To: valve design team
Subject: kick-off, CF160 high-vacuum gate valve

Laboratories and builders of vacuum equipment need to vent a chamber while its pump stays under vacuum. We will offer them an air-operated gate valve with two CF160 ports, at 300 a year.

**It must fit**
- Both ports: outside 203 mm, bore 150 mm, knife edge 166.1 mm, 20 tapped M8 holes on 181 mm.
- No more than 90 mm between port faces.
- No more than 550 mm along the gate's travel and 330 mm across it.
- Past a port face, nothing within 150 mm of the port axis and nothing further out than 90 mm, supply hose excepted.
- No more than 28 kg, since it often hangs on the pipework.

**It must do**
- Work from 1e-8 mbar to 1.6 bar absolute, and pass a helium leak test.
- Hold 1 bar across the shut gate from either side, and open against 30 mbar.
- Leave the 150 mm bore fully clear when open.
- Never drag the gate seal across its seat.
- Shut fully on 4 bar of plant air and survive 7 bar.
- Shut when the 24 V DC control current fails, and stay shut if the air then fails too.
- Report both end positions electrically.
- Stand a bake of the body at 150 °C, with the drive below 60 °C.
- Allow a change of gate seal with the body left in the line.

The vacuum side must be clean: no zinc, paint, common grease or trapped gas. The valve meets no plasma or process chemicals.

This is a mid-priced catalogue product. Cost matters, but a leak costs us more than a machining hour.

We have machining, sheet cutting, welding, cleaning and leak testing in house. Regular suppliers cover castings, forgings, mouldings, extrusions, heat treatment, grinding, coatings, springs, seals, pneumatics and electrics.

## Design

**What the pressures ask for**

1. **Loads.** The gate seal runs on a mean diameter of 161.9 mm. One bar puts 0.1 × π × 80.9² = 2.06 kN on the gate, from either side; 30 mbar puts 62 N on it. The body sees 1 bar inward when evacuated and 0.6 bar outward at most, so the inward load rules. Four bar sizes the cylinders and 7 bar sizes the strength.

**Moving a 172 mm gate inside 550 mm**

2. **A lever inside the body, not a stem in line.** An in-line cylinder needs 115 mm above the port axis, 247 mm below it for the open gate, 16 mm of bonnet and 161 mm of stroke. That is 539 mm before the piston, end caps and collapsed bellows, which need more than the 11 mm left. A lever of 88 mm radius turning 180° moves a carrier 2 × 88 = 176 mm and needs no length outside. The price is depth: the lever swings beside the gate, so the port faces stand 80 mm apart.

3. **A rotary seal.** Two FKM rings seal a hardened 15 mm shaft, with vacuum grease between them. They sit in a cartridge that unscrews from the air side.

**Pressing the seal without dragging it**

4. **Two plates spread by balls.** A wedge gate drags its seal over the seat. A single plate pushed off the carrier puts about 3.6 kN (gas load plus an estimated 1.5 kN of seal squeeze) sideways on four small wheels. So a counter plate takes the reaction straight into the rear flange. Between the plates lie 24 pairs of 10 mm balls, caged in the carrier.

5. **The locking stroke.** The plates stop against a PEEK block while the carrier goes on for 10.5 mm. The balls climb curved ramps and move each plate out by 1.9 mm. The ramps flatten toward the top, where the seal load is highest. The balls end on flat lands, so gate load can't turn the shaft back.

6. **The seal.** The 3.53 mm cord sits in a dovetail 2.5 mm deep, whose 3.26 mm throat keeps it in. The plate stands 0.3 mm off the seat, so the squeeze is (3.53 − 2.8) / 3.53 = 21%. Drawn in, the seal clears the seat by 0.3 + 1.9 − 1.03 = 1.17 mm.

7. **Return springs.** Three springs pull the plates together with 92 N in travel, above the 62 N at 30 mbar.

8. **Plate material.** The ball tracks see about 1.4 GPa (estimate). The plates are therefore 17-4PH aged to H900, and the balls 440C with a dry film.

**A flat box that 1 bar tries to close**

9. **Welded, not milled from solid.** A solid 230 × 48 × 475 mm block weighs 41 kg, and most of it becomes chips. The body is 4 mm 304 panels between channel-shaped side walls that carry the wheel tracks. As a clamped strip 216 mm wide, a panel sees 0.1 × 216² / (2 × 4²) = 146 MPa; at 3 mm it would be 259 MPa, above yield.

10. **Ribs, not thick panels.** Two 30 × 6 mm ribs stiffen each panel. Plain 10 mm panels would add about 6 kg, even without the ribs, and exceed the mass limit.

11. **Seat cut after welding.** Seat and support face are turned in one holding, 29.1 mm apart, because welding moves them.

**Half a turn from plant air**

12. **Two opposed cylinders on one rack.** A spring-return piston would have to beat its spring as well as the lock. Here each 63 mm piston pushes a loose rack against a 17-tooth, module 1.5 pinion. At 4 bar that gives 0.4 × 3,117 × 12.75 = 15.9 N·m. Locking takes an estimated 7 to 11 N·m; a 50 mm bore gives only 10.0.

13. **Stall at 7 bar.** The roller may see 1 kN, 50.5 mm beyond the main bearing. With the rack's force, that bearing carries about 2.6 kN against a static rating of 3.7 kN. That is 18° before dead centre. At the edge of the lands, 8.6° before it, a stall could put 27.8 / (0.088 × sin 8.6°) = 2.1 kN on the roller and over 4.5 kN on the bearing.

14. **Past dead centre.** With the port on top and the air gone, a lever at dead centre has only friction to keep the carrier's weight from tipping it and letting air into a running pump. So the rack is short enough to let the lever run 4° further at each end, which is 0.89 mm at the rack, and the weight presses it shut. Of this the teeth can take 0.1 mm, the housing in its screw holes 0.15, the carrier's tilt in its tracks 0.1 and errors of length an estimated 0.4, which leaves 0.14 mm. Errors the other way and a squeezed buffer take the lever to about 7.4°. The carrier then stands 88 × (1 − cos 7.4°) = 0.73 mm back, still on the 1 mm lands.

15. **Air and current.** With its coil dead, the 5/2 valve feeds the closing cylinder. A cam on the shaft works two microswitches. With a lobe of 62° each way they would trip up to 13.7° before dead centre, 2.5 mm early, and a stall on the ramps would read as shut. At 55° they trip at most 6.7° before it, which is 88 × (1 − cos 6.7°) = 0.6 mm. Play of housing and cam adds 1° and makes it 0.8 mm, still on the lands. That leaves 1 − 0.8 = 0.2 mm for the end stop's height, and welding can move the top wall by more, so the stop is milled to suit each body.

16. **Heat.** A 6 mm PEEK ring separates the hot boss from the aluminium drive.

**Making 300 a year**

- Panels: laser cut; the holes only locate, with 0.15 mm round each spigot.
- Bonnet flange and plate: milled. Ribs: sawn from bar.
- Side walls, top wall: milled from bar or plate, with 4 mm edges for full-depth butt welds. No seam laps, so none traps gas.
- Flanges, boss, cartridge, pins, posts, bronze spring cups: turned. Return springs: coiled by a supplier.
- Carrier: laser blank, working edges milled. Lever: milled.
- Seal and counter plates: turned, all ramps ball-milled in one set-up, then aged.
- Pinion and rack: hobbed or cut, hardened, ground where they run.
- Housing, cover, cam: milled 6061. Cylinders: turned, honed and black anodised. Pistons: turned.
- PEEK and acetal pieces: machined; 300 sets don't pay for moulds.
- Vacuum-side steel is electropolished or vacuum cleaned; the shaft is passivated.

**Bought**

- Balls, open bearings for wheels and roller, bearings 6202 and 6902.
- O-rings, piston guide rings, clips, vented screws for blind holes in vacuum.
- Solenoid valve, fittings, hose, microswitches, round connector.

**Assembly**

1. Weld flange, boss and ribs to the front panel; add side and top walls, the finished rear panel, then the bonnet flange.
2. Machine ports, seat, boss and bonnet face; leak test; clean.
3. Measure from the boss's bore to the top wall and mill the end stop to suit, within 0.1 mm. Screw in end stop and seal cartridge.
4. Fit pins, pads, washers and wheels to the carrier. Stack seal plate, carrier, balls, guide block and counter plate; fit springs and posts.
5. Build the drive on the bench and time the rack by its dot.
6. Slide pack and lever in through the bonnet opening. Push in the drive's shaft, bolt the housing on and tighten the lever's cross screw.
7. Close the bonnet; fit cam, switches, solenoid valve and cover; test.

**Check against the brief**

- Ports: met, 203, 150 and 166.1 mm, with 20 M8 holes on 181 mm.
- Between port faces: met, 80 of 90 mm.
- Envelope: met, 499 × 296 of 550 × 330 mm, over screw heads and cylinders.
- Past a port face: met; the drive reaches 78 of 90 mm and stays 169 mm from the port axis, above the 150.
- Mass: estimated 23.8 of 28 kg; to be weighed.
- 1e-8 mbar and helium leak test: to be tested.
- Clean vacuum side: met for zinc, paint and common grease. Blind screw holes and the gate seal's groove are vented; that no other gas is trapped is to be tested.
- Body pressure: the strip stress of 146 MPa is below yield when cold, but 304 yields near 150 MPa at 150 °C. The ribbed panel must be worked out for the bake; to be proof tested.
- 1 bar either way: to be tested. The ball pairs reach an estimated 3.9 GPa ball on ball against a limit of 4.2, which is a thin margin: a pair with a quarter more than its share reaches it, so the sharing must be worked out first.
- Opening at 30 mbar: to be tested; the springs' 92 N leaves 30 N for a seal that sticks, or 19 N with the seat below and the gate's 1.1 kg on it.
- Clear bore: met, by 4.8 mm.
- No dragging: to be tested. The clearance is 1.17 mm at nominal sizes, and about 0.4 mm with all play and body sag.
- Shuts on 4 bar: to be tested. About 13 N·m remains after friction, and a pack 0.1 mm too tight may need all of it, so plates, balls and seat distance need tolerances that rule this out.
- Survives 7 bar: not shown; a stall may mark the roller's slot and overload the main bearing. Unless the pack can't stall the drive so late, the slot needs hardened strips and the bearing a higher rating.
- Shuts without current: the dead valve feeds the closing cylinder; full closing hangs on the 4 bar test. Stays shut without air: to be tested; the lands keep the gate load off the shaft, and with the port on top the carrier's weight presses the lever shut, though with all play and errors it stands only 0.14 mm of rack past dead centre. A drive that stalls on the lands short of dead centre reads as shut, yet only friction holds it there if the air fails too. This is unsolved: the drive needs a detent or spring to hold it, which isn't in the model yet. There is no hand drive.
- End signals: to be tested. Each switch trips in the last 0.6 mm of the carrier's travel, or 0.8 mm with all play, so the shut switch trips only with the balls on their 1 mm lands, as long as the end stop's height is right within 0.2 mm.
- Bake: to be tested; the drive should settle near (0.3 × 150 + 20 + 4) / 1.3 = 53 °C with its coil on. PEEK softens above 143 °C, so the grip left in the housing's screws must be calculated.
- Seal change in the line: met. With bonnet and cover off, and the lever's and housing's screws out, the drive draws back 10 mm, clear of the lever's 9 mm boss, and frees the pack.
- Cost: not costed.

design.py (build123d, millimetres) builds the pieces and their assembly, and ends with product, the parts list, where each made piece names the folder of its shop programs. Its other words: bodies: what moves as one, the first standing still; joins: how the copies of a body hold; joints: a tree, each at 0 in the pose drawn; after: joints that move first; flexible: thin and springy; stops: copies that meet at the end of a range; loops: pins that close a linkage; couples: gears, screws, belts and cables; followers: pushed along until they touch; springs: their two ends; cables: drawn only; order: each copy with the way it comes from, and how far; show: about six seconds of the product at work; stands: false if it is held, hung or bolted down; mounted: what a wall, door or bench holds; along: threaded on before the wire is fixed; yearly: how many are made in a year; spec: the ratings, loads, sizes and flows of such a product; harnesses: wires and cables with their ends, holds and runs, cut to length. Part 1 of 2:

FILE: design.py
"""DN160 CF gate valve, shut: twin air cylinders, rack and pinion, lever, ball-locked gate."""
from math import acos, cos, degrees, pi, radians, sin, sqrt, tan

from build123d import *


# Body
BODY_W, BODY_T, BODY_H, BODY_R = 230, 48, 475, 5
PANEL_T, WEB_T, LIP, WELD_GAP = 4, 5, 2, 0.3  # each side wall is a channel whose lips butt against the panels
ROOM_W, ROOM_T = BODY_W - 2 * WEB_T, BODY_T - 2 * PANEL_T
PANEL_W = ROOM_W - 2 * LIP
RAIL_H, RAIL_W, RAIL_L = 5, 16, BODY_H - 50  # the rail with the track keeps clear of every seam
TOP_T, TOP_RIM = 12, 5  # the top wall's rim is as thin as a panel
RIB_W, RIB_T, RIB_Z = 30, 6, (90, 254)
STITCH_LEG, STITCH_L, STITCH_X, STITCH_ARC = 3, 28, (-91, 0, 91), 9
BONNET_L, BONNET_W, BONNET_T, BONNET_R, BONNET_BOLT = 246, 76, 8, 3, 8
BONNET_HOLES = [(x, y) for y in (-31, 31) for x in (-90, 0, 90)]
BONNET_LOOP = 228, 46, 8  # the seal's length, width and corner radius
BONNET_CORD, BONNET_GROOVE = 2.62, (3.4, 2)  # groove width and depth for 24% squeeze
BODY_Z = BONNET_BOLT + 2 * BONNET_T
TOP_Z = BODY_Z + BODY_H
PORT_Z, SHAFT_Z = TOP_Z - BODY_W / 2, 155

# Ports: CF160; the M8 holes go through the flanges and end on the panels' air side
CF_D, CF_T, CF_CIRCLE, CF_HOLES, CF_BOLT, BORE = 203, 16, 181, 20, 8, 150
FACE_TO_FACE = BODY_T + 2 * CF_T
CF_RECESS, CF_FLOOR = 171.4, 1.2
CF_KNIFE, KNIFE_DEPTH, KNIFE_ANGLE = 166.1, 0.65, 20
LEAK_W, LEAK_DEPTH, LEAK_FROM = 4, 1, 86.5
SEAT_D, SEAT_Y, SUPPORT_Y = 172, -9.6, 19.5  # seat and support face are turned in one holding after welding

# Gate pack
PLATE_D, PLATE_FLAT, GATE_T, COUNTER_T, CARRIER_T = 172, 85.5, 6.3, 4.5, 12
STAND_OFF = 0.3  # only the seal touches the seat, also when the vacuum draws the flanges together
GATE_Y, COUNTER_Y = SEAT_Y + STAND_OFF + GATE_T, SUPPORT_Y - COUNTER_T
PACK_Y = (GATE_Y + COUNTER_Y) / 2
CARRIER_Y = PACK_Y - CARRIER_T / 2
GATE_RING = 158.34, 3.53  # bore and cord, AS568-259
DOVETAIL_FOOT, DOVETAIL_DEPTH, DOVETAIL_LIP = 6.3, 2.5, 0.25  # gland 2.8 deep with the stand-off
DOVETAIL_ANGLE = 55  # the standard's flanks have 66; its throat and its lip radius are kept
DOVETAIL_W = DOVETAIL_FOOT - 2 * DOVETAIL_DEPTH / tan(radians(DOVETAIL_ANGLE))
SEAL_R, NOTCH_D, NOTCH_DEPTH = sum(GATE_RING) / 2, 2.5, DOVETAIL_DEPTH - 0.2
# a pair of balls carries 70 N when locked and 155 N with 1 bar off the seat: 3.9 GPa ball on ball, 1.4 GPa in the track
BALL_D, BALL_HOLE, BALL_CIRCLE, BALL_PAIRS = 10, 10.1, 130, 24
RUN_OUT, LAND, RAMP, LIFT, RAMP_R = 1.5, 1, 9.5, 1.9, 6
LAND_DEPTH, OVERRUN = BALL_D - (COUNTER_Y - PACK_Y), LAND + RAMP
POSTS = [(0, -22), (0, 0), (0, 22)]
POST_D, POST_L, POST_GRIP, POST_HOLE, LOCK_WASHER = 8, 17.5, 12.5, 3.2, (3.2, 5.5, 0.45)
CUP_D, CUP_BORE, CUP_L, CUP_FLOOR, CUP_HOLE = 16, 13.8, 18, 2, 8.5  # the balls keep the plates in line, so the posts run clear
BAKE_PLAY = 0.2  # room for PEEK to grow at 150 C
POST_HEAD, CUP_RIM = (13, 1.5), (19, 1)  # diameter, height
SPRING_D, SPRING_WIRE, SPRING_COILS, SPRING_FREE = 13, 1.5, 4, 19  # 31 N each in travel, 58 N and 600 MPa locked
SPRING_Y = SUPPORT_Y - CUP_L + CUP_FLOOR
SPRING_L = GATE_Y + POST_L - SPRING_Y
BLOCK_L, BLOCK_W = 66, 22
VENT_D, SPOKE_W, WINDOW_R = 92, 40, 6
SPOT_D, SPOT_DEPTH = 12, 0.5  # pads and wheel pins seat on spot faces of one set-up, whatever the plate's thickness and bow
SPOT_Y = CARRIER_Y + SPOT_DEPTH
PADS = [(x, z) for z in (46, -46) for x in (-62, 62)]  # they keep the drawn-in plates 1 off the carrier
PAD_D, PAD_L, PAD_HEAD, PAD_PRESS = 6, 14, (9, 1.5), 0.08

# End stop
STOP_W, STOP_T, STOP_H = 46, 26, TOP_Z - TOP_T - PORT_Z - PLATE_FLAT
STOP_Y, STOP_SCREWS = 5, [(-16, 0), (16, 0)]
STOP_SLEEVE, STOP_WASHER = (4.3, 6, 10), (4.3, 9, 0.8)  # the screws tighten on steel, not on the PEEK

# Lever, carrier and wheels
LEVER_R, SWING, PAST = 88, 180, 4  # at both ends the buffers let the lever run this far past dead centre
LEVER_T, LEVER_HUB, LEVER_TIP, LEVER_GAP = 7, 15, 12, 2.5
LEVER_BOSS, LEVER_WASHER, ROD_X = (24, 9), (4.3, 7, 0.5), 10  # boss: diameter, length
LEVER_Y = LEVER_GAP + LEVER_T - ROOM_T / 2
ROLLER, ROLLER_CLIP = (8, 22, 7), (6, 12, 0.7)  # bore, outside and width of bearing 608 and of DIN 6799 size 6
ROLLER_Y = CARRIER_Y + 1.5
PIN_SEAT, PIN_COLLAR = (12, LEVER_T), (12.5, ROLLER_Y - LEVER_Y)  # diameter, length
SLOT_Z = SHAFT_Z + LEVER_R - PORT_Z
SLOT_FROM, SLOT_TO = -13, LEVER_R + 1  # the cross slot runs on past dead centre, so that only the buffers stop the drive
CARRIER_W, CARRIER_TOP, CARRIER_FOOT = ROOM_W - 2 * RAIL_H - 3, 78, SLOT_Z - 22
WAIST_W, WAIST_H, WAIST_Z = 160, 156, -26
WINDOW, WINDOW_Z = (130, 36), -98
WHEEL, WHEEL_CLIP = (6, 19, 6), (5, 11, 0.7)  # bearing 626, DIN 6799 size 5
WHEEL_SEAT, WHEEL_COLLAR = (6, CARRIER_T - SPOT_DEPTH), (9, 1)
GUIDE_D, GUIDE_T, GUIDE_HUB = 18.5, 2, 0.3  # a PEEK washer each side of a wheel guides it between the track's flanks
WHEEL_SET = WHEEL[2] + 2 * GUIDE_T
WHEEL_PLAY, FLANK_PLAY = 0.7, 0.3  # a side: room for the weldment's shrinkage and twist
CLIP_GAP, CLIP_GROOVE, CLIP_END = 0.1, 0.75, 1.35
TRACK_W, TRACK_DEPTH, TRACK_Y = WHEEL_SET + 2 * FLANK_PLAY, 3.5, SPOT_Y - WHEEL_COLLAR[1] - WHEEL_SET / 2
WHEEL_X = ROOM_W / 2 - RAIL_H + TRACK_DEPTH - WHEEL[1] / 2 - WHEEL_PLAY
WHEELS = [(x, z) for z in (65, -117) for x in (-WHEEL_X, WHEEL_X)]

# Actuator: places are (right, up) from the shaft; levels (_AT) count forward from the housing's back
HOUSING_W, HOUSING_T, HOUSING_TOP, HOUSING_FOOT, HOUSING_Y = 68, 70, 60, -80, -38
COVER_T, HUB_D, COVER_SCREWS = 4, 17, [(-20, 39), (20, -39)]
CYL_D, CYL_L, CYL_UP, AXIS_AT = 68, 114, 17, HOUSING_T / 2
BASE_W, BASE_T, BASE_PITCH = 70, 18, 58
CYL_PORT, PORT_FLAT, PORT_SPOT, ELBOW_L = 105, 33, 12, 18
SOCKET_D, SOCKET_L, SOCKET_UP, SOCKET_AT = 32, 27, -59, 58
VALVE, COIL = (46, 18, 34), (17, 11, 22)  # width, height, depth
VALVE_X, VALVE_PORTS = 5, (-10, 5, 19)

# Pistons, rack and pinion
MODULE, TEETH, PRESSURE_ANGLE, BACKLASH = 1.5, 17, 20, 0.1
PITCH, PITCH_R = pi * MODULE, MODULE * TEETH / 2
STROKE, SPARE = PITCH_R * radians(SWING), PITCH_R * radians(PAST)  # between the dead centres, and past each
CYL_BORE, CYL_DEPTH, CYL_WELL = 63, 97, (32, 109)  # the well leads the air behind the piston
PILOT_L = 3  # a pilot on each flank of the housing centres the cylinder by its bore
BUFFER = 44, 64.5, 3  # bore, outside and thickness; it snaps into the hone's run-out
PISTON_D, PISTON_L = 62.5, 30
PISTON_RING, PISTON_GROOVE = (57, 3.5), (12.75, 17.25)  # bore and cord; from and to
BAND, BAND_GROOVES = (60, 62.9, 5.6), [(3, 8.8), (21.2, 27)]  # guide rings: bore, outside and width; from and to
RACK_W, RACK_H, RACK_L = 20, 19.8, HOUSING_W + 2 * (CYL_DEPTH - BUFFER[2] - PISTON_L - SPARE) - STROKE
RACK_UP = PITCH_R - MODULE + RACK_H / 2
RACK_GAPS, FIRST_GAP = 13, STROKE / 2 + 2 * PITCH
# Timing: with the rack's dot at the face of the right pilot, the shaft goes in with its screw hole toward the housing's foot.
TIMING_DOT, TIMING_X = (2, 0.5), HOUSING_W / 2 + PILOT_L + STROKE / 2
RACK_WINDOW = 22, 28, 6.5  # width, height, corner radius
SLIDE_D, SLIDE_UP, SLIDE_AT = 25, 38, 18
SLIDE_FLAT, SLIDE_L = SLIDE_UP - RACK_UP - RACK_H / 2 - 0.05, HOUSING_T - SLIDE_AT - 0.2
CHANNEL_W, CHANNEL_AT = RACK_W + 0.2, AXIS_AT - SLIDE_AT

# Shaft, its seals and the heat barrier
MAIN_BEARING, MAIN_AT = (15, 35, 11), 2  # 6202: 2.6 kN in a stall, 3.7 kN static rating
BEARING, BEARING_AT = (15, 28, 7), 47  # 6902
SHAFT_D, SHAFT_FROM, SHOULDER_AT = BEARING[0], HOUSING_Y - LEVER_Y, MAIN_AT + MAIN_BEARING[2]
SHOULDER_D, ROOT_R, SQUARE, SQUARE_D, LEAD_IN, END_PLAY = 18, 1, 11, 14, 2, 0.2
BARRIER_T, BARRIER_BORE = 6, 30  # 0.3 W/K reach the actuator in all, and it sheds 1 W/K: 50 C with the body at 150 C
BOSS_D, BOSS_SPIGOT, BOSS_T = 64, 38, -HOUSING_Y - BODY_T / 2 - BARRIER_T
NECK_D, NECK_L = 26, BOSS_T + PANEL_T - 1.5  # the spigot ends short, so that its bead stays below the panel's inner face
CARTRIDGE_D, CARTRIDGE_BORE, CARTRIDGE_T, CARTRIDGE_CIRCLE = 41, SHAFT_D + 0.3, 3, 33
SHAFT_RING, SHAFT_RINGS_AT, SHAFT_GROOVE_D = (15, 2), (-7.5, 0), 18.4  # 15% squeeze; these levels count from the boss's face
GREASE_AT = sum(SHAFT_RINGS_AT) / 2  # a third groove, between the rings, holds PFPE vacuum grease
NECK_RING, NECK_RING_AT, GROOVE_W = (23, 2), -5.5, 2.7

# Rooms and drillings of the housing
GEAR_ROOM, RELIEF_D, BREATHER = 30, 23, (27, 25)
MOUNTS, MOUNT_GRIP = [(-25, 0), (25, 0), (0, -25)], 47
SWITCH_FLOOR, ROOM_R, SOCKET_THREAD, SOCKET_WALL = 57, 4.5, 16, 7
ROOMS = [((54, 50), (0, -9.5), SWITCH_FLOOR), ((40, 47), (-7, -50.5), 49.5)]  # size, middle, floor
DUCT_D, DUCT_X, DUCT_UP, DUCT_AT = 4.2, 11, -27, 43
RISER_D, RISER_L = 7.2, DUCT_UP - HOUSING_FOOT + 4
FITTING_AT, FITTING_L = 14, 18
VALVE_SCREWS, LEAD_HOLE = [(0, DUCT_AT), (23, DUCT_AT)], (-23, 60)  # in the foot: right, level
LEAD_D = 9  # passes the coil's plug
VALVE_RING, VALVE_RECESS = (8, 1.5), (11.2, 1.15)

# Cam and position switches
CAM_AT, CAM_T, CAM_GRIP = 58, 6, 10.5
# the lobe lifts a roller by 3; set in the play of its screws, a switch trips in the carrier's last 0.6, with the balls on their lands
CAM_R, LOBE_R, LOBE_ANGLE, FLANK_ANGLE = 9.5, 11.5, 55, 10
CAM_L, CAM_SOCKET = HOUSING_T + COVER_T - CAM_AT, (1.3, CAM_T + 0.5)  # socket: corner radius, depth
SWITCH, SWITCH_X, SWITCH_HOLES = (19.8, 10.2, 6.4), 8.4, [(3.65, -8.1), (13.15, -8.1)]
SWITCH_ARM, SWITCH_ROLLER, SWITCH_SWING = 17, 2.4, 10
SWITCH_REST = 0.97  # at dead centre the roller is still on the lobe's corner, and its arm this many degrees from fully pressed
PIVOT_X, TERMINAL_PITCH, TERMINAL_TIP = 24, 8, -14
PIVOT_UP = -sqrt((LOBE_R + SWITCH_ROLLER) ** 2 - (PIVOT_X - SWITCH_ARM) ** 2) - SWITCH_ROLLER
SWITCH_SCREWS = [(side * (PIVOT_X - x), PIVOT_UP + y) for side in (-1, 1) for x, y in SWITCH_HOLES]

# Blind threads: size, depth of the thread, depth of the drilling
POST_TAP, CAM_TAP, SLIDE_TAP, BASE_TAP = (3, 3.9, 4.7), (5, 10, 13), (6, 12, 16), (5, 9, 11)
STOP_TAP, LEVER_TAP, CARTRIDGE_TAP = (4, 7, 8.5), (4, 7.5, 8.8), (3, 6, 7)
SWITCH_TAP, COVER_TAP, VALVE_TAP, PORT_TAP = (2, 4.5, 5.5), (4, 10, 12), (3, 8, 10), (5, 8, 20)
PLUG_TAP, FITTING_TAP = (8, 11, DUCT_AT), (5, 7, HOUSING_W / 2 - DUCT_X)

PRESS = {6: 0.03, 12: 0.05}  # interference by diameter
SEAT_FIT, RUN = 0.01, 0.06  # bearings are tight outside and a push fit inside; running play
CORE = {2: 1.6, 3: 2.5, 4: 3.3, 5: 4.2, 6: 5, 8: 6.8, 16: 14.5}  # tap drills
CUT = Mode.SUBTRACT
ON_BASE = (Align.CENTER, Align.CENTER, Align.MIN)


def polar(r, angle):
    return r * cos(radians(angle)), r * sin(radians(angle))


def pressed(d):
    return d + PRESS[d]


def ring_of(d, count):
    """Evenly spaced places that straddle the centre lines."""
    return [polar(d / 2, 360 * (i + 0.5) / count) for i in range(count)]


BALLS, CARTRIDGE_SCREWS = ring_of(BALL_CIRCLE, BALL_PAIRS), ring_of(CARTRIDGE_CIRCLE, 4)


def disc(d, z0, z1, mode=Mode.ADD):
    """Feature: a round boss or bore between two levels, at the current places."""
    with Locations((0, 0, (z0 + z1) / 2)):
        Cylinder(d / 2, abs(z1 - z0), mode=mode)


def tapped(size, thread, drilled):
    """Feature: a blind tapped hole down from the current places."""
    disc(CORE[size], -drilled, 0, CUT)
    disc(size, -thread, 0, CUT)


def rim(part, d, *levels):
    """The round edges of one diameter at the given levels."""
    return [e for e in part.edges().filter_by(GeomType.CIRCLE)
            if abs(e.radius - d / 2) < 1e-3 and any(abs(e.arc_center.Z - z) < 1e-3 for z in levels)]


# ---------------------------------------------------------------- body
def make_rear_panel():
    with BuildPart() as p:
        with BuildSketch():
            Rectangle(PANEL_W, BODY_H, align=(Align.CENTER, Align.MIN))
            with Locations((0, PORT_Z - BODY_Z)):
                Circle((SEAT_D + WELD_GAP) / 2, mode=CUT)
        extrude(amount=PANEL_T)
    return p.part


def make_front_panel():
    with BuildPart() as p:
        add(make_rear_panel())
        with Locations((0, SHAFT_Z - BODY_Z)):
            Hole((BOSS_SPIGOT + WELD_GAP) / 2)
    return p.part


def make_side_wall():
    inward = (Align.MAX, Align.CENTER, Align.CENTER)
    with BuildPart() as p:
        with BuildSketch() as s:
            with Locations((WEB_T, 0)):
                Rectangle(WEB_T + LIP, BODY_T, align=inward[:2])
            fillet(s.vertices().group_by(Axis.X)[-1], BODY_R)
            Rectangle(LIP, ROOM_T, align=inward[:2], mode=CUT)
        extrude(amount=BODY_H / 2, both=True)
        with Locations((0, TRACK_Y)):
            Box(RAIL_H, RAIL_W, RAIL_L, align=inward)
        with Locations((TRACK_DEPTH - RAIL_H, TRACK_Y)):
            Box(TRACK_DEPTH, TRACK_W, RAIL_L, align=inward, mode=CUT)
    return p.part


def make_top_wall():
    with BuildPart() as p:
        Box(ROOM_W, ROOM_T, PANEL_T, align=ON_BASE)
        Box(ROOM_W - 2 * TOP_RIM, ROOM_T - 2 * TOP_RIM, TOP_T, align=ON_BASE)
        with Locations((0, -STOP_Y, TOP_T)), Locations(*STOP_SCREWS):
            tapped(*STOP_TAP)
    return p.part


def make_end_stop():
    with BuildPart() as p:
        Box(STOP_W, STOP_T, STOP_H, align=ON_BASE)
        with Locations((0, 0, STOP_H)), Locations(*STOP_SCREWS):
            CounterBoreHole((STOP_SLEEVE[1] + BAKE_PLAY) / 2, (STOP_WASHER[1] + 1) / 2, STOP_H - STOP_SLEEVE[2])
    return p.part


def make_stiffener():
    with BuildPart() as p:
        with BuildSketch(Plane.XZ):
            Trapezoid(PANEL_W, RIB_T, 45, align=(Align.CENTER, Align.MIN))
        extrude(amount=RIB_W / 2, both=True)
    return p.part


def make_rib_stitch():
    with BuildPart() as p:
        with BuildSketch(Plane.YZ), Locations((RIB_W / 2, 0)):
            Polygon((0, 0), (STITCH_LEG, 0), (0, STITCH_LEG), align=None)
        extrude(amount=STITCH_L / 2, both=True)
    return p.part


def make_flange_stitch():
    with BuildPart() as p:
        with BuildSketch(Plane.XZ.rotated((0, 0, -STITCH_ARC / 2))), Locations((CF_D / 2, 0)):
            Polygon((0, 0), (STITCH_LEG, 0), (0, STITCH_LEG), align=None)
        revolve(revolution_arc=STITCH_ARC)
    return p.part


def knife_recess():
    """Half section of the CF160 gasket recess, below the face."""
    tip, wall = CF_KNIFE / 2, CF_RECESS / 2
    return [(BORE / 2, 0), (BORE / 2, -CF_FLOOR), (tip - 0.2, -CF_FLOOR), (tip, -KNIFE_DEPTH),
            (wall, -KNIFE_DEPTH - (wall - tip) * tan(radians(KNIFE_ANGLE))), (wall, 0)]


def make_flange(length):
    with BuildPart() as p:
        disc(CF_D, -CF_T, 0)
        chamfer(rim(p, CF_D, 0), 0.5)
        disc(SEAT_D, -length, -CF_T)
        Hole(BORE / 2)
        with BuildSketch(Plane.XZ):
            Polygon(*knife_recess(), align=None)
        revolve(mode=CUT)
        with BuildSketch(), GridLocations(CF_D, 0, 2, 1):  # leak-test grooves, clear of the knife edge
            SlotCenterToCenter(CF_D - 2 * LEAK_FROM, LEAK_W)
        extrude(amount=-LEAK_DEPTH, mode=CUT)
        with Locations(*ring_of(CF_CIRCLE, CF_HOLES)):
            Hole(CF_BOLT / 2)
    return p.part


def make_seat_flange():
    return make_flange(FACE_TO_FACE / 2 + SEAT_Y)


def make_rear_flange():
    return make_flange(FACE_TO_FACE / 2 - SUPPORT_Y)


def make_shaft_boss():
    with BuildPart() as p:
        disc(BOSS_D, -BOSS_T, 0)
        disc(BOSS_SPIGOT, -NECK_L, 0)
        Hole(NECK_D / 2)
        chamfer(rim(p, NECK_D, 0), 1)
        with Locations(*MOUNTS):
            Hole(6 / 2)
        with Locations(*CARTRIDGE_SCREWS):
            tapped(*CARTRIDGE_TAP)
    return p.part


def bonnet_frame():
    with BuildSketch() as s:
        RectangleRounded(BONNET_L, BONNET_W, BONNET_R)
        RectangleRounded(ROOM_W, ROOM_T, BONNET_R, mode=CUT)
    return s.sketch


def make_bonnet_flange():
    with BuildPart() as p:
        extrude(bonnet_frame(), BONNET_T)
        with Locations(*BONNET_HOLES):
            Hole(BONNET_BOLT / 2)
    return p.part


def make_bonnet_plate():
    (length, width, r), (wide, deep) = BONNET_LOOP, BONNET_GROOVE
    with BuildPart() as p:
        with BuildSketch():
            RectangleRounded(BONNET_L, BONNET_W, BONNET_R)
        extrude(amount=BONNET_T)
        with BuildSketch(Plane.XY.offset(BONNET_T)):
            RectangleRounded(length + wide, width + wide, r + wide / 2)
            RectangleRounded(length - wide, width - wide, r - wide / 2, mode=CUT)
        extrude(amount=-deep, mode=CUT)
        with Locations(*BONNET_HOLES):
            Hole(9 / 2)
    return p.part


# ---------------------------------------------------------------- gate pack
def ramp_groove():
    """One ball track in a face at z = 0: a flat land, then an arc that falls to the deep end."""
    level = RAMP_R - LAND_DEPTH
    with BuildPart() as p:
        with BuildLine(Plane.YZ) as path:
            Line((RUN_OUT, level), (-LAND, level))
            TangentArc((-LAND, level), (-OVERRUN, level - LIFT), tangent=(-1, 0))
        way = path.wire()
        ends = [Plane(way @ t, x_dir=(1, 0, 0), z_dir=(way % t) * (2 * t - 1)) for t in (0, 1)]
        with BuildSketch(ends[0]):
            Circle(RAMP_R)
        sweep(path=way)
        with Locations(*ends):
            Sphere(RAMP_R, arc_size1=0, align=ON_BASE)
    return p.part


def vents():
    """Two D-shaped windows, either side of an upright spoke."""
    with BuildSketch() as s:
        Circle(VENT_D / 2)
        Rectangle(SPOKE_W, VENT_D + 2, mode=CUT)
        fillet([v for v in s.vertices() if abs(v.Y) > 1], WINDOW_R)
    return s.sketch


def ramp_plate(thickness):
    """A disc with the ball tracks, and the flat that lands on the end stop."""
    with BuildPart() as p:
        disc(PLATE_D, -thickness, 0)
        split(bisect_by=Plane.XZ.offset(-PLATE_FLAT))
        with Locations(*BALLS):
            add(ramp_groove(), mode=CUT)
    return p.part


def dovetail():
    """Section of the gate seal's groove, in the plate's outer face."""
    with BuildSketch() as s:
        Polygon((-DOVETAIL_W / 2, 0), (DOVETAIL_W / 2, 0), (DOVETAIL_FOOT / 2, DOVETAIL_DEPTH), (-DOVETAIL_FOOT / 2, DOVETAIL_DEPTH), align=None)
        Rectangle(DOVETAIL_FOOT, 1, align=(Align.CENTER, Align.MAX))
        fillet(s.vertices().sort_by_distance((0, 0))[:2], DOVETAIL_LIP)
    return Pos(0, -GATE_T) * s.sketch


def make_seal_plate():
    with BuildPart() as p:
        add(ramp_plate(GATE_T))
        with BuildSketch(Plane.XZ), Locations((SEAL_R, 0)):
            add(dovetail())
        revolve(mode=CUT)
        with BuildSketch(Plane.XZ.offset(SEAL_R)):  # the cutter comes in from the rim, which vents the groove's outer corner
            add(dovetail())
        extrude(amount=PLATE_D / 2 - SEAL_R, mode=CUT)
        with Locations((0, SEAL_R - NOTCH_D)):
            disc(NOTCH_D, -GATE_T, NOTCH_DEPTH - GATE_T, CUT)  # vents the inner corner
        with Locations(*POSTS):
            tapped(*POST_TAP)
    return p.part


def make_counter_plate():
    with BuildPart() as p:
        add(ramp_plate(COUNTER_T))
        extrude(vents(), -COUNTER_T, mode=CUT)
        with Locations(*POSTS):
            Hole(CUP_D / 2)
            disc(CUP_RIM[0] + 1, -COUNTER_T, CUP_RIM[1] - COUNTER_T, CUT)
    return p.part


def carrier_blank():
    with BuildSketch() as s:
        with Locations((0, CARRIER_FOOT)):
            Rectangle(CARRIER_W, CARRIER_TOP - CARRIER_FOOT, align=(Align.CENTER, Align.MIN))
        with Locations((-CARRIER_W / 2, WAIST_Z), (CARRIER_W / 2, WAIST_Z)):
            Rectangle(CARRIER_W - WAIST_W, WAIST_H, mode=CUT)
        with Locations((0, WINDOW_Z)):
            Rectangle(*WINDOW, mode=CUT)
        fillet(s.vertices(), WINDOW_R)
        add(vents(), mode=CUT)
    return s.sketch


def carrier_slots():
    """The guide block's slot, and the cross slot for the roller."""
    with BuildSketch() as s:
        with Locations((0, (OVERRUN + 1 - RUN_OUT) / 2)):
            SlotOverall(BLOCK_L + OVERRUN + 1 + RUN_OUT, BLOCK_W + BAKE_PLAY, rotation=90)
        with Locations(((SLOT_FROM + SLOT_TO) / 2, SLOT_Z)):
            SlotCenterToCenter(SLOT_TO - SLOT_FROM, ROLLER[1] + 0.1)
    return s.sketch


def make_carrier():
    with BuildPart() as p:
        with BuildSketch():
            add(carrier_blank())
            add(carrier_slots(), mode=CUT)
        extrude(amount=-CARRIER_T)
        with Locations(*BALLS):
            Hole(BALL_HOLE / 2)
        with Locations(*WHEELS):
            Hole(WHEEL[0] / 2)
        with Locations(*PADS):
            Hole(PAD_D / 2)
        with Locations(*WHEELS, *PADS):
            disc(SPOT_D, -SPOT_DEPTH, 0, CUT)
    return p.part


def make_plate_pad():
    foot = PAD_HEAD[1] - PAD_L
    with BuildPart() as p:
        disc(PAD_D + PAD_PRESS, foot, 0)
        chamfer(rim(p, PAD_D + PAD_PRESS, foot), 0.4)
        disc(PAD_HEAD[0], 0, PAD_HEAD[1])
    return p.part


def make_guide_washer():
    with BuildPart() as p:
        disc(WHEEL_COLLAR[0], 0, GUIDE_HUB)
        disc(GUIDE_D, GUIDE_HUB, GUIDE_T)
        Hole((WHEEL[0] + 0.1) / 2)
    return p.part


def make_guide_block():
    with BuildPart() as p:
        with BuildSketch():
            SlotOverall(BLOCK_L, BLOCK_W, rotation=90)
        extrude(amount=-CARRIER_T)
        with Locations(*POSTS):
            Hole(CUP_D / 2)
    return p.part


def make_spring_cup():
    """A slip fit in the counter plate; its spring draws it onto its rim."""
    with BuildPart() as p:
        disc(CUP_RIM[0], -CUP_RIM[1], 0)
        disc(CUP_D - RUN, -COUNTER_T, 0)
        disc(CUP_D - BAKE_PLAY, -CUP_L, 0)
        CounterBoreHole(CUP_HOLE / 2, CUP_BORE / 2, CUP_L - CUP_FLOOR)
    return p.part


def make_spring_post():
    top = POST_L + POST_HEAD[1]
    with BuildPart() as p:
        disc(POST_D, 0, POST_L)
        disc(POST_HEAD[0], POST_L, top)
        with Locations((0, 0, top)):
            CounterBoreHole(POST_HOLE / 2, 6 / 2, top - POST_GRIP)
    return p.part


def make_return_spring():
    return make_sleeve(SPRING_D - 2 * SPRING_WIRE, SPRING_D, SPRING_L)


def make_axle(seat, collar, bearing, clip):
    """A pin for a ball bearing: press seat, collar, journal and the groove for a DIN 6799 clip."""
    groove = collar[1] + bearing[2] + CLIP_GAP
    with BuildPart() as p:
        disc(pressed(seat[0]), -seat[1], 0)
        chamfer(rim(p, pressed(seat[0]), -seat[1]), 0.4)
        disc(collar[0], 0, collar[1])
        disc(bearing[0] - SEAT_FIT, 0, groove)
        disc(clip[0], 0, groove + CLIP_GROOVE)
        disc(bearing[0] - SEAT_FIT, groove + CLIP_GROOVE, groove + CLIP_GROOVE + CLIP_END)
    return p.part


def make_wheel_pin():
    return make_axle(WHEEL_SEAT, WHEEL_COLLAR, (*WHEEL[:2], WHEEL_SET), WHEEL_CLIP)


# ---------------------------------------------------------------- shaft and lever
def lever_outline():
    with BuildSketch() as s:
        with BuildLine():
            FilletPolyline((-LEVER_TIP, LEVER_R), (-LEVER_HUB, LEVER_HUB), (-LEVER_HUB, -LEVER_HUB),
                           (LEVER_HUB, -LEVER_HUB), (LEVER_HUB, LEVER_HUB), (LEVER_TIP, LEVER_R), radius=2)
            CenterArc((0, LEVER_R), LEVER_TIP, 0, 180)
        make_face()
    return s.sketch


def make_lever():
    with BuildPart() as p:
        extrude(lever_outline(), LEVER_T)
        disc(LEVER_BOSS[0], 0, LEVER_BOSS[1])
        Box(SQUARE, SQUARE, LEVER_BOSS[1], align=ON_BASE, mode=CUT)
        with Locations((0, LEVER_R)):
            Hole(PIN_SEAT[0] / 2)
        with Locations(Plane((0, -LEVER_HUB, LEVER_T / 2), x_dir=(1, 0, 0), z_dir=(0, -1, 0))):
            disc(LEVER_WASHER[0], -LEVER_HUB, 0, CUT)
            with Locations((ROD_X, 0)):
                tapped(*LEVER_TAP)  # for the rod by which the fitter holds the lever while the shaft goes in
    return p.part


def make_drive_pin():
    return make_axle(PIN_SEAT, PIN_COLLAR, ROLLER, ROLLER_CLIP)


def pinion_outline():
    base, root, tip = PITCH_R * cos(radians(PRESSURE_ANGLE)), PITCH_R - 1.25 * MODULE, PITCH_R + MODULE

    def involute(r):
        return tan(acos(base / r)) - acos(base / r)

    half = (PITCH / 2 - BACKLASH) / (2 * PITCH_R) + involute(PITCH_R)
    flank = [(r, degrees(half - involute(r))) for r in (base + (tip - base) * (i / 5) ** 1.5 for i in range(6))]
    foot, land, step = flank[0][1], flank[-1][1], 360 / TEETH
    with BuildSketch() as s:
        with BuildLine():
            for at in (i * step for i in range(TEETH)):
                for side in (-1, 1):
                    Line(polar(root, at + side * foot), polar(base, at + side * foot))
                    Spline(*[polar(r, at + side * a) for r, a in flank])
                CenterArc((0, 0), tip, at - land, 2 * land)
                CenterArc((0, 0), root, at + foot, step - 2 * foot)
        make_face()
    return s.sketch


def make_pinion_shaft():
    neck, end = SHAFT_FROM + LEVER_BOSS[1], CAM_AT + CAM_T
    with BuildPart() as p:
        disc(SQUARE_D, SHAFT_FROM, end)
        chamfer(rim(p, SQUARE_D, SHAFT_FROM), LEAD_IN)  # the cone finds the lever's hole
        with BuildSketch(Plane.XY.offset(SHAFT_FROM)):
            Rectangle(SQUARE - RUN, SQUARE - RUN)
        extrude(amount=end - SHAFT_FROM, mode=Mode.INTERSECT)
        disc(SHAFT_D - SEAT_FIT, neck, CAM_AT)
        chamfer(rim(p, SHAFT_D - SEAT_FIT, neck, CAM_AT), 0.4)  # lead-ins for seals and bearings
        disc(SHOULDER_D, SHOULDER_AT, BEARING_AT - END_PLAY)
        with BuildSketch(Plane.XY.offset(AXIS_AT)):
            add(pinion_outline())
        extrude(amount=RACK_W / 2, both=True)
        fillet(rim(p, SHOULDER_D, AXIS_AT - RACK_W / 2, AXIS_AT + RACK_W / 2), ROOT_R)
        with Locations((0, 0, end)):
            tapped(*CAM_TAP)
        with Locations(Plane(((RUN - SQUARE) / 2, 0, SHAFT_FROM + LEVER_T / 2), z_dir=(-1, 0, 0))):
            tapped(*LEVER_TAP)  # opposite a tooth; its screw draws the lever tight on this flat
    return p.part


def make_seal_cartridge():
    with BuildPart() as p:
        disc(CARTRIDGE_D - RUN, 0, CARTRIDGE_T)
        disc(NECK_D - RUN, -NECK_L, 0)
        chamfer(rim(p, NECK_D - RUN, -NECK_L), 0.5)
        Hole(CARTRIDGE_BORE / 2)
        for at in *SHAFT_RINGS_AT, GREASE_AT:
            disc(SHAFT_GROOVE_D, at - GROOVE_W / 2, at + GROOVE_W / 2, CUT)
        with BuildSketch(Plane.XZ), Locations((NECK_D / 2, NECK_RING_AT)):
            Rectangle(NECK_D - NECK_RING[0], GROOVE_W)
        revolve(mode=CUT)
        with Locations((0, 0, CARTRIDGE_T)), Locations(*CARTRIDGE_SCREWS):
            CounterSinkHole(3.4 / 2, 6.8 / 2, counter_sink_angle=90)
    return p.part


def make_heat_barrier():
    """It centres the housing on the cartridge, and shuts the main bearing in."""
    with BuildPart() as p:
        disc(BOSS_D, -BARRIER_T, 0)
        disc(MAIN_BEARING[1] - RUN, 0, MAIN_AT)
        Hole(BARRIER_BORE / 2)
        disc(CARTRIDGE_D, -BARRIER_T, CARTRIDGE_T + 0.5 - BARRIER_T, CUT)
        with Locations(*MOUNTS):
            Hole(6.4 / 2)
    return p.part


# ---------------------------------------------------------------- actuator
def housing_face():
    with BuildSketch() as s, Locations((0, HOUSING_FOOT)):
        Rectangle(HOUSING_W, HOUSING_TOP - HOUSING_FOOT, align=(Align.CENTER, Align.MIN))
    return s.sketch


def make_gear_housing():
    def flank(side, up, at):
        return Plane((side * HOUSING_W / 2, up, at), x_dir=(0, 0, 1), z_dir=(side, 0, 0))

    def foot(x, at):
        return Plane((x, HOUSING_FOOT, at), z_dir=(0, -1, 0))

    with BuildPart() as p:
        extrude(housing_face(), HOUSING_T)
        with Locations(flank(-1, CYL_UP, AXIS_AT), flank(1, CYL_UP, AXIS_AT)):
            disc(CYL_BORE - RUN, 0, PILOT_L)
        # shaft line
        disc(MAIN_BEARING[1] - SEAT_FIT, 0, SHOULDER_AT, CUT)
        disc(GEAR_ROOM, 0, BEARING_AT, CUT)
        disc(BEARING[1] - SEAT_FIT, 0, BEARING_AT + BEARING[2], CUT)
        Hole(RELIEF_D / 2)
        # rack window, seat of the slide, breather
        with BuildSketch(flank(1, RACK_UP, AXIS_AT).offset(PILOT_L)):
            RectangleRounded(*RACK_WINDOW)
        extrude(amount=-HOUSING_W - 2 * PILOT_L, mode=CUT)
        with Locations((0, SLIDE_UP)):
            disc(SLIDE_D, SLIDE_AT, HOUSING_T, CUT)
        with Locations(BREATHER):
            disc(DUCT_D, 0, AXIS_AT, CUT)
        # rooms for switches and wires
        for size, middle, floor in ROOMS:
            with BuildSketch(Plane.XY.offset(floor)), Locations(middle):
                RectangleRounded(*size, ROOM_R)
            extrude(amount=HOUSING_T, mode=CUT)
        with Locations(*MOUNTS):
            Hole(6.6 / 2)
            disc(11, MOUNT_GRIP, HOUSING_T, CUT)
        with Locations(*[(x, y, SWITCH_FLOOR) for x, y in SWITCH_SCREWS]):
            tapped(*SWITCH_TAP)
        with Locations(*[(x, y, HOUSING_T) for x, y in COVER_SCREWS]):
            tapped(*COVER_TAP)
        # cylinder screws, and three drillings a side that lead the air from the valve to the hose
        for side in (-1, 1):
            with Locations(flank(side, CYL_UP, AXIS_AT)), GridLocations(BASE_PITCH, BASE_PITCH, 2, 2):
                tapped(*BASE_TAP)
            with Locations(foot(side * DUCT_X, DUCT_AT)):
                disc(RISER_D, -RISER_L, 0, CUT)
            with Locations(Plane((side * DUCT_X, DUCT_UP, 0), z_dir=(0, 0, -1))):
                tapped(*PLUG_TAP)
            with Locations(flank(side, DUCT_UP, FITTING_AT)):
                tapped(*FITTING_TAP)
        with Locations(*[foot(*at) for at in VALVE_SCREWS]):
            tapped(*VALVE_TAP)
        with Locations(foot(*LEAD_HOLE)):
            disc(LEAD_D, -12, 0, CUT)
        with Locations(flank(-1, SOCKET_UP, SOCKET_AT)):
            disc(SOCKET_THREAD, -10, 0, CUT)  # M16 x 1.5
    return p.part


def cover_blank():
    with BuildSketch() as s:
        add(housing_face())
        Circle((HUB_D + 1) / 2, mode=CUT)
    return s.sketch


def make_cover():
    with BuildPart() as p:
        extrude(cover_blank(), COVER_T)
        with Locations(*[(x, y, COVER_T) for x, y in COVER_SCREWS]):
            CounterSinkHole(4.5 / 2, 9 / 2, counter_sink_angle=90)
    return p.part


def make_cylinder():
    with BuildPart() as p:
        Box(BASE_W, BASE_W, BASE_T, align=ON_BASE)
        disc(CYL_D, 0, CYL_L)
        disc(CYL_BORE, 0, CYL_DEPTH, CUT)
        disc(BUFFER[1], CYL_DEPTH - BUFFER[2], CYL_DEPTH, CUT)
        disc(CYL_WELL[0], 0, CYL_WELL[1], CUT)
        chamfer(rim(p, CYL_D, CYL_L) + rim(p, CYL_BORE, 0), 1)
        with GridLocations(BASE_PITCH, BASE_PITCH, 2, 2):
            Hole(5.5 / 2)
        with Locations(Plane((0, -PORT_FLAT, CYL_PORT), z_dir=(0, -1, 0))):
            disc(PORT_SPOT, 0, 2, CUT)
            tapped(*PORT_TAP)  # M5 air port
    return p.part


def make_buffer():
    return make_sleeve(*BUFFER)


def make_piston():
    """It floats: the air keeps it against the rack's end, and it finds its own line in the bore."""
    with BuildPart() as p:
        disc(PISTON_D, 0, PISTON_L)
        with BuildSketch(Plane.XZ):
            for root, (start, end) in *[(BAND[0], span) for span in BAND_GROOVES], (PISTON_RING[0], PISTON_GROOVE):
                with Locations((root / 2, start)):
                    Rectangle(PISTON_D - root, end - start, align=Align.MIN)
        revolve(mode=CUT)
    return p.part


def make_rack():
    slope, depth = tan(radians(PRESSURE_ANGLE)), 2.25 * MODULE
    with BuildPart() as p:
        Box(RACK_L, RACK_W, RACK_H)
        with BuildSketch(Plane.XZ), Locations(*[(FIRST_GAP - i * PITCH, -RACK_H / 2) for i in range(RACK_GAPS)]):
            Trapezoid(PITCH / 2 + 2 * MODULE * slope, depth, 90 - PRESSURE_ANGLE, align=(Align.CENTER, Align.MIN))
        extrude(amount=RACK_W, both=True, mode=CUT)
        with Locations(Plane((TIMING_X, RACK_W / 2, 0), z_dir=(0, -1, 0))):
            disc(TIMING_DOT[0], 0, TIMING_DOT[1], CUT)
    return p.part


def make_rack_slide():
    """Its channel guides the rack's back and sides. A slip fit, so that the rack lines it up; the cover shuts it in."""
    with BuildPart() as p:
        disc(SLIDE_D - RUN, 0, SLIDE_L)
        chamfer(rim(p, SLIDE_D - RUN, 0), 1)
        with Locations((0, -SLIDE_FLAT, CHANNEL_AT)):
            Box(SLIDE_D, SLIDE_D, CHANNEL_W, align=(Align.CENTER, Align.MAX, Align.CENTER), mode=CUT)
        with Locations((0, 0, SLIDE_L)):
            tapped(*SLIDE_TAP)  # for a screw that turns and pulls it
    return p.part


def cam_outline():
    foot = LOBE_ANGLE + FLANK_ANGLE
    with BuildSketch() as s:
        with BuildLine():
            lobe = CenterArc((0, 0), LOBE_R, 180 - LOBE_ANGLE, 2 * LOBE_ANGLE)
            heel = CenterArc((0, 0), CAM_R, foot - 180, 360 - 2 * foot)
            Line(lobe @ 1, heel @ 0)
            Line(heel @ 1, lobe @ 0)
        make_face()
        fillet(s.vertices().group_by(Axis.X)[0], 0.5)
        fillet(s.vertices().group_by(Axis.X)[-1], SWITCH_ROLLER)
    return s.sketch


def make_switch_cam():
    with BuildPart() as p:
        extrude(cam_outline(), CAM_T)
        disc(HUB_D, 0, CAM_L)
        with BuildSketch():
            RectangleRounded(SQUARE, SQUARE, CAM_SOCKET[0])
        extrude(amount=CAM_SOCKET[1], mode=CUT)
        with Locations((0, 0, CAM_L)):
            CounterBoreHole(5.5 / 2, 10 / 2, CAM_L - CAM_GRIP)
    return p.part


# ---------------------------------------------------------------- bought parts
def make_sleeve(bore, d, length):
    with BuildPart() as p:
        disc(d, 0, length)
        Hole(bore / 2)
    return p.part


def make_bearing(bore, d, width):
    """The inner and the outer ring."""
    between = bore + 0.32 * (d - bore)
    return make_sleeve(bore, between, width), make_sleeve(between + 0.2, d, width)


def make_screw(size, length, head="cap", vented=False):
    across, key = {2: (3.8, 1.5), 3: (5.5, 2.5), 4: (7, 3), 5: (8.5, 4), 6: (10, 5), 8: (13, 6)}[size]
    with BuildPart() as p:
        disc(size, -length, 0)
        if head == "cap":
            disc(across, 0, size)
            chamfer(rim(p, across, size), size / 10)
        if head == "sunk":
            Cone(size / 2, 1.12 * size, 0.62 * size, align=(Align.CENTER, Align.CENTER, Align.MAX))
        with BuildSketch(p.faces().sort_by(Axis.Z)[-1]):
            RegularPolygon({"cap": key, "sunk": key - 0.5, "none": size / 2}[head] / 2, 6, major_radius=False)
        extrude(amount=-size / 2, mode=CUT)
        if vented:
            Hole(size / 8)
    return p.part


def make_o_ring(bore, cord):
    with BuildPart() as p:
        Torus((bore + cord) / 2, cord / 2)
    return p.part


def make_bonnet_seal():
    with BuildPart() as p:
        with BuildSketch(mode=Mode.PRIVATE) as loop:
            RectangleRounded(*BONNET_LOOP)
        with BuildSketch(loop.wire() ^ 0):
            Circle(BONNET_CORD / 2)
        sweep(path=loop.wire())
    return p.part


def make_ball():
    with BuildPart() as p:
        Sphere(BALL_D / 2)
    return p.part


def make_clip(bore, d, width):
    with BuildPart() as p:
        add(make_sleeve(bore, d, width))
        Box(d, 0.8 * bore, width, align=(Align.MIN, Align.CENTER, Align.MIN), mode=CUT)
    return p.part


def make_guide_ring():
    with BuildPart() as p:
        add(make_sleeve(*BAND))
        Box(BAND[1], 2, BAND[2], align=(Align.MIN, Align.CENTER, Align.MIN), mode=CUT)
    return p.part


def make_fitting(d=10, length=FITTING_L, thread=5):
    with BuildPart() as p:
        with BuildSketch():
            RegularPolygon(d / 2, 6, major_radius=False)
        extrude(amount=length / 3)
        disc(d - 0.5, 0, length)
        disc(thread, -5, 0)
        Hole(thread / 4)
    return p.part


def make_elbow():
    drop = CYL_UP - PORT_FLAT - DUCT_UP
    with BuildPart() as p:
        disc(5, -5, 0)
        with BuildSketch():
            RegularPolygon(4, 6, major_radius=False)
        extrude(amount=drop)
        with Locations(Plane((0, 0, drop), z_dir=(1, 0, 0))):
            Box(10, 10, 10)
            disc(8, 0, ELBOW_L)
            disc(10, ELBOW_L - 9, ELBOW_L - 2)
            disc(3, -2, ELBOW_L, CUT)
        disc(2.5, -5, drop, CUT)
    return p.part


def make_silencer():
    with BuildPart() as p:
        with BuildSketch():
            RegularPolygon(5, 6, major_radius=False)
        extrude(amount=3)
        disc(8, 0, 6)
        fillet(rim(p, 8, 6), 2)
        disc(5, -5, 0)
    return p.part


def make_solenoid_valve():
    """Origin under the housing's front edge; the spool is not drawn."""
    def top(x, at):
        return Plane((x, 0, at - HOUSING_T), z_dir=(0, 1, 0))

    with BuildPart() as p:
        with Locations((VALVE_X, 0)):
            Box(*VALVE, align=(Align.CENTER, Align.MAX, Align.MAX))
        chamfer(p.edges().filter_by(Axis.Y), 1)
        with Locations(*[top(*at) for at in VALVE_SCREWS]):
            Hole(3.4 / 2)
        with Locations(top(-DUCT_X, DUCT_AT), top(DUCT_X, DUCT_AT)):
            CounterBoreHole(2, VALVE_RECESS[0] / 2, VALVE_RECESS[1], depth=6)
        for x, thread in zip(VALVE_PORTS, (9.73, 5, 5)):  # G1/8 supply, M5 exhausts
            with Locations((x, -VALVE[1] / 2)):
                disc(thread, -7, 0, CUT)
    return p.part


def make_solenoid_coil():
    with BuildPart() as p:
        Box(*COIL, align=Align.MAX)
    return p.part


def make_connector():
    with BuildPart() as p:
        disc(SOCKET_D, 0, SOCKET_L)
        fillet(rim(p, SOCKET_D, SOCKET_L), 3)
        disc(SOCKET_THREAD, -SOCKET_WALL, 0)
    return p.part


def make_switch():
    """Subminiature changeover switch; origin at its lever's pivot."""
    with BuildPart() as p:
        with BuildSketch():
            with Locations((SWITCH_X, -0.8)):
                Rectangle(*SWITCH[:2], align=(Align.CENTER, Align.MAX))
            Circle(1, mode=CUT)
            with Locations(*SWITCH_HOLES):
                Circle(2.4 / 2, mode=CUT)
        extrude(amount=SWITCH[2] / 2, both=True)
        with Locations((SWITCH_X, TERMINAL_TIP + 2)), GridLocations(TERMINAL_PITCH, 0, 3, 1):
            Box(0.6, 4, 2)
    return p.part


def make_switch_lever():
    with BuildPart() as p:
        with BuildSketch():
            Circle(0.95)
            Rectangle(SWITCH_ARM, 0.4, align=(Align.MIN, Align.CENTER))
            with Locations((SWITCH_ARM, SWITCH_ROLLER)):
                Circle(SWITCH_ROLLER)
        extrude(amount=1.6, both=True)
    return p.part


# ---------------------------------------------------------------- places: each is named for the way a piece's z points
SIDES = (-1, 1)


def forward(x, y, z):
    return Location((x, y, z), (90, 0, 0))


def backward(x, y, z):
    return forward(x, y, z) * Rot(0, 180, 0)


def downward(x, y, z):
    return Location((x, y, z), (180, 0, 0))


def facing(side):
    return forward if side < 0 else backward


def on_panel(side, z):
    return facing(side)(0, side * BODY_T / 2, z)


def spot(x, up, at):
    """A point of the actuator."""
    return [x, HOUSING_Y - at, SHAFT_Z + up]


def on_shaft(at, x=0, up=0):
    return forward(*spot(x, up, at))


def outward(side, x, up=CYL_UP, at=AXIS_AT):
    return on_shaft(at, side * x, up) * Rot(0, side * 90, 0)


def on_rack(side, out=0):
    return Pos(-STROKE / 2, 0, 0) * outward(side, RACK_L / 2 + out)


def at_switch(side):
    return facing(side)(*spot(side * PIVOT_X, PIVOT_UP, SWITCH_FLOOR + SWITCH[2] / 2))

ELBOW_X, STOP_Z, LEVER_FOOT = HOUSING_W / 2 + CYL_PORT, TOP_Z - TOP_T, SHAFT_Z - LEVER_HUB
RIBS = [on_panel(s, z) for s in SIDES for z in RIB_Z]
BASE_SCREWS = [(CYL_UP + i * BASE_PITCH / 2, AXIS_AT + j * BASE_PITCH / 2) for i in SIDES for j in SIDES]
VALVE_UP, CUPS_X = HOUSING_FOOT - VALVE[1] / 2, SOCKET_WALL - HOUSING_W / 2

if __name__ == "__main__":
    wheel_inner, wheel_outer = make_bearing(*WHEEL)
    roller_inner, roller_outer = make_bearing(*ROLLER)
    bearing_inner, bearing_outer = make_bearing(*BEARING)
    main_inner, main_outer = make_bearing(*MAIN_BEARING)
    assembly = Compound(children=[
        forward(0, -ROOM_T / 2, BODY_Z) * make_front_panel(),  # Front panel-1
        backward(0, ROOM_T / 2, BODY_Z) * make_rear_panel(),  # Rear panel-1
        *[Location((s * ROOM_W / 2, 0, BODY_Z + BODY_H / 2), (0, 90 - s * 90, 0)) * make_side_wall() for s in SIDES],  # Side wall
        downward(0, 0, TOP_Z) * make_top_wall(),  # Top wall-1
        downward(0, STOP_Y, STOP_Z) * make_end_stop(),  # End stop-1
        *[downward(x, STOP_Y, STOP_Z) * make_sleeve(*STOP_SLEEVE) for x, _ in STOP_SCREWS],  # Stop sleeve
        *[downward(x, STOP_Y, STOP_Z - STOP_SLEEVE[2]) * make_sleeve(*STOP_WASHER) for x, _ in STOP_SCREWS],  # Stop washer
        *[downward(x, STOP_Y, STOP_Z - STOP_SLEEVE[2] - STOP_WASHER[2]) * make_screw(4, 16, vented=True) for x, _ in STOP_SCREWS],  # Stop screw
        forward(0, -FACE_TO_FACE / 2, PORT_Z) * make_seat_flange(),  # Seat flange-1
        backward(0, FACE_TO_FACE / 2, PORT_Z) * make_rear_flange(),  # Rear flange-1
        *[rib * make_stiffener() for rib in RIBS],  # Stiffener
        *[rib * Rot(0, 0, turn) * Pos(x, 0) * make_rib_stitch() for rib in RIBS for turn in (0, 180) for x in STITCH_X],  # Rib stitch
        *[on_panel(s, PORT_Z) * Rot(0, 0, 90 * i) * make_flange_stitch() for s in SIDES for i in range(4)],  # Flange stitch
        on_shaft(-BARRIER_T) * make_shaft_boss(),  # Shaft boss-1
        downward(0, 0, BODY_Z) * make_bonnet_flange(),  # Bonnet flange-1
        Pos(0, 0, BONNET_BOLT) * make_bonnet_plate(),  # Bonnet plate-1
        Pos(0, 0, BODY_Z - BONNET_T - BONNET_GROOVE[1] + BONNET_CORD / 2) * make_bonnet_seal(),  # Bonnet seal-1
        *[downward(x, y, BONNET_BOLT) * make_screw(BONNET_BOLT, 16) for x, y in BONNET_HOLES],  # Bonnet screw
        backward(0, GATE_Y, PORT_Z) * make_seal_plate(),  # Seal plate-1
        backward(0, GATE_Y - GATE_T + DOVETAIL_DEPTH - GATE_RING[1] / 2, PORT_Z) * make_o_ring(*GATE_RING),  # Gate seal-1
        forward(0, COUNTER_Y, PORT_Z) * make_counter_plate(),  # Counter plate-1
        forward(0, CARRIER_Y, PORT_Z) * make_carrier(),  # Carrier-1
        forward(0, CARRIER_Y, PORT_Z) * make_guide_block(),  # Guide block-1
        *[forward(x, SPOT_Y, PORT_Z + z) * make_plate_pad() for x, z in PADS],  # Plate pad
        *[forward(x, PACK_Y + s * BALL_D / 2, PORT_Z + z) * make_ball() for s in SIDES for x, z in BALLS],  # Ball
        *[backward(x, SUPPORT_Y, PORT_Z + z) * make_spring_cup() for x, z in POSTS],  # Spring cup
        *[backward(x, SPRING_Y, PORT_Z + z) * make_return_spring() for x, z in POSTS],  # Return spring
        *[backward(x, GATE_Y, PORT_Z + z) * make_spring_post() for x, z in POSTS],  # Spring post
        *[backward(x, GATE_Y + POST_GRIP, PORT_Z + z) * make_sleeve(*LOCK_WASHER) for x, z in POSTS],  # Lock washer
        *[backward(x, GATE_Y + POST_GRIP + LOCK_WASHER[2], PORT_Z + z) * make_screw(3, 16, vented=True) for x, z in POSTS],  # Post screw
        *[forward(x, SPOT_Y, PORT_Z + z) * make_wheel_pin() for x, z in WHEELS],  # Wheel pin
        *[forward(x, TRACK_Y + WHEEL[2] / 2, PORT_Z + z) * wheel_inner for x, z in WHEELS],  # Wheel inner
        *[forward(x, TRACK_Y + WHEEL[2] / 2, PORT_Z + z) * wheel_outer for x, z in WHEELS],  # Wheel outer
        *[facing(s)(x, TRACK_Y + s * WHEEL[2] / 2, PORT_Z + z) * make_guide_washer() for s in SIDES for x, z in WHEELS],  # Guide washer
        *[forward(x, TRACK_Y - WHEEL_SET / 2 - CLIP_GAP, PORT_Z + z) * make_clip(*WHEEL_CLIP) for x, z in WHEELS],  # Wheel clip
        forward(0, LEVER_Y, SHAFT_Z) * make_lever(),  # Lever-1
        downward(0, LEVER_Y - LEVER_T / 2, LEVER_FOOT) * make_sleeve(*LEVER_WASHER),  # Lever washer-1
        downward(0, LEVER_Y - LEVER_T / 2, LEVER_FOOT - LEVER_WASHER[2]) * make_screw(4, 16, vented=True),  # Lever screw-1
        backward(0, LEVER_Y, SHAFT_Z + LEVER_R) * make_drive_pin(),  # Drive pin-1
        backward(0, ROLLER_Y, SHAFT_Z + LEVER_R) * roller_inner,  # Roller inner-1
        backward(0, ROLLER_Y, SHAFT_Z + LEVER_R) * roller_outer,  # Roller outer-1
        backward(0, ROLLER_Y + ROLLER[2] + CLIP_GAP, SHAFT_Z + LEVER_R) * make_clip(*ROLLER_CLIP),  # Roller clip-1
        on_shaft(0) * Rot(0, 0, 90) * make_pinion_shaft(),  # Pinion shaft-1
        on_shaft(-BARRIER_T) * make_seal_cartridge(),  # Seal cartridge-1
        *[on_shaft(CARTRIDGE_T - BARRIER_T, *at) * make_screw(3, 8, "sunk") for at in CARTRIDGE_SCREWS],  # Cartridge screw
        on_shaft(NECK_RING_AT - BARRIER_T) * make_o_ring(*NECK_RING),  # Cartridge seal-1
        *[on_shaft(at - BARRIER_T) * make_o_ring(*SHAFT_RING) for at in SHAFT_RINGS_AT],  # Shaft seal
        on_shaft(0) * make_heat_barrier(),  # Heat barrier-1
        on_shaft(MAIN_AT) * main_inner,  # Main bearing inner-1
        on_shaft(MAIN_AT) * main_outer,  # Main bearing outer-1
        on_shaft(BEARING_AT) * bearing_inner,  # Bearing inner-1
        on_shaft(BEARING_AT) * bearing_outer,  # Bearing outer-1
        on_shaft(0) * make_gear_housing(),  # Gear housing-1
        *[on_shaft(MOUNT_GRIP, *at) * make_screw(6, 60) for at in MOUNTS],  # Housing screw
        on_shaft(HOUSING_T) * make_cover(),  # Cover-1
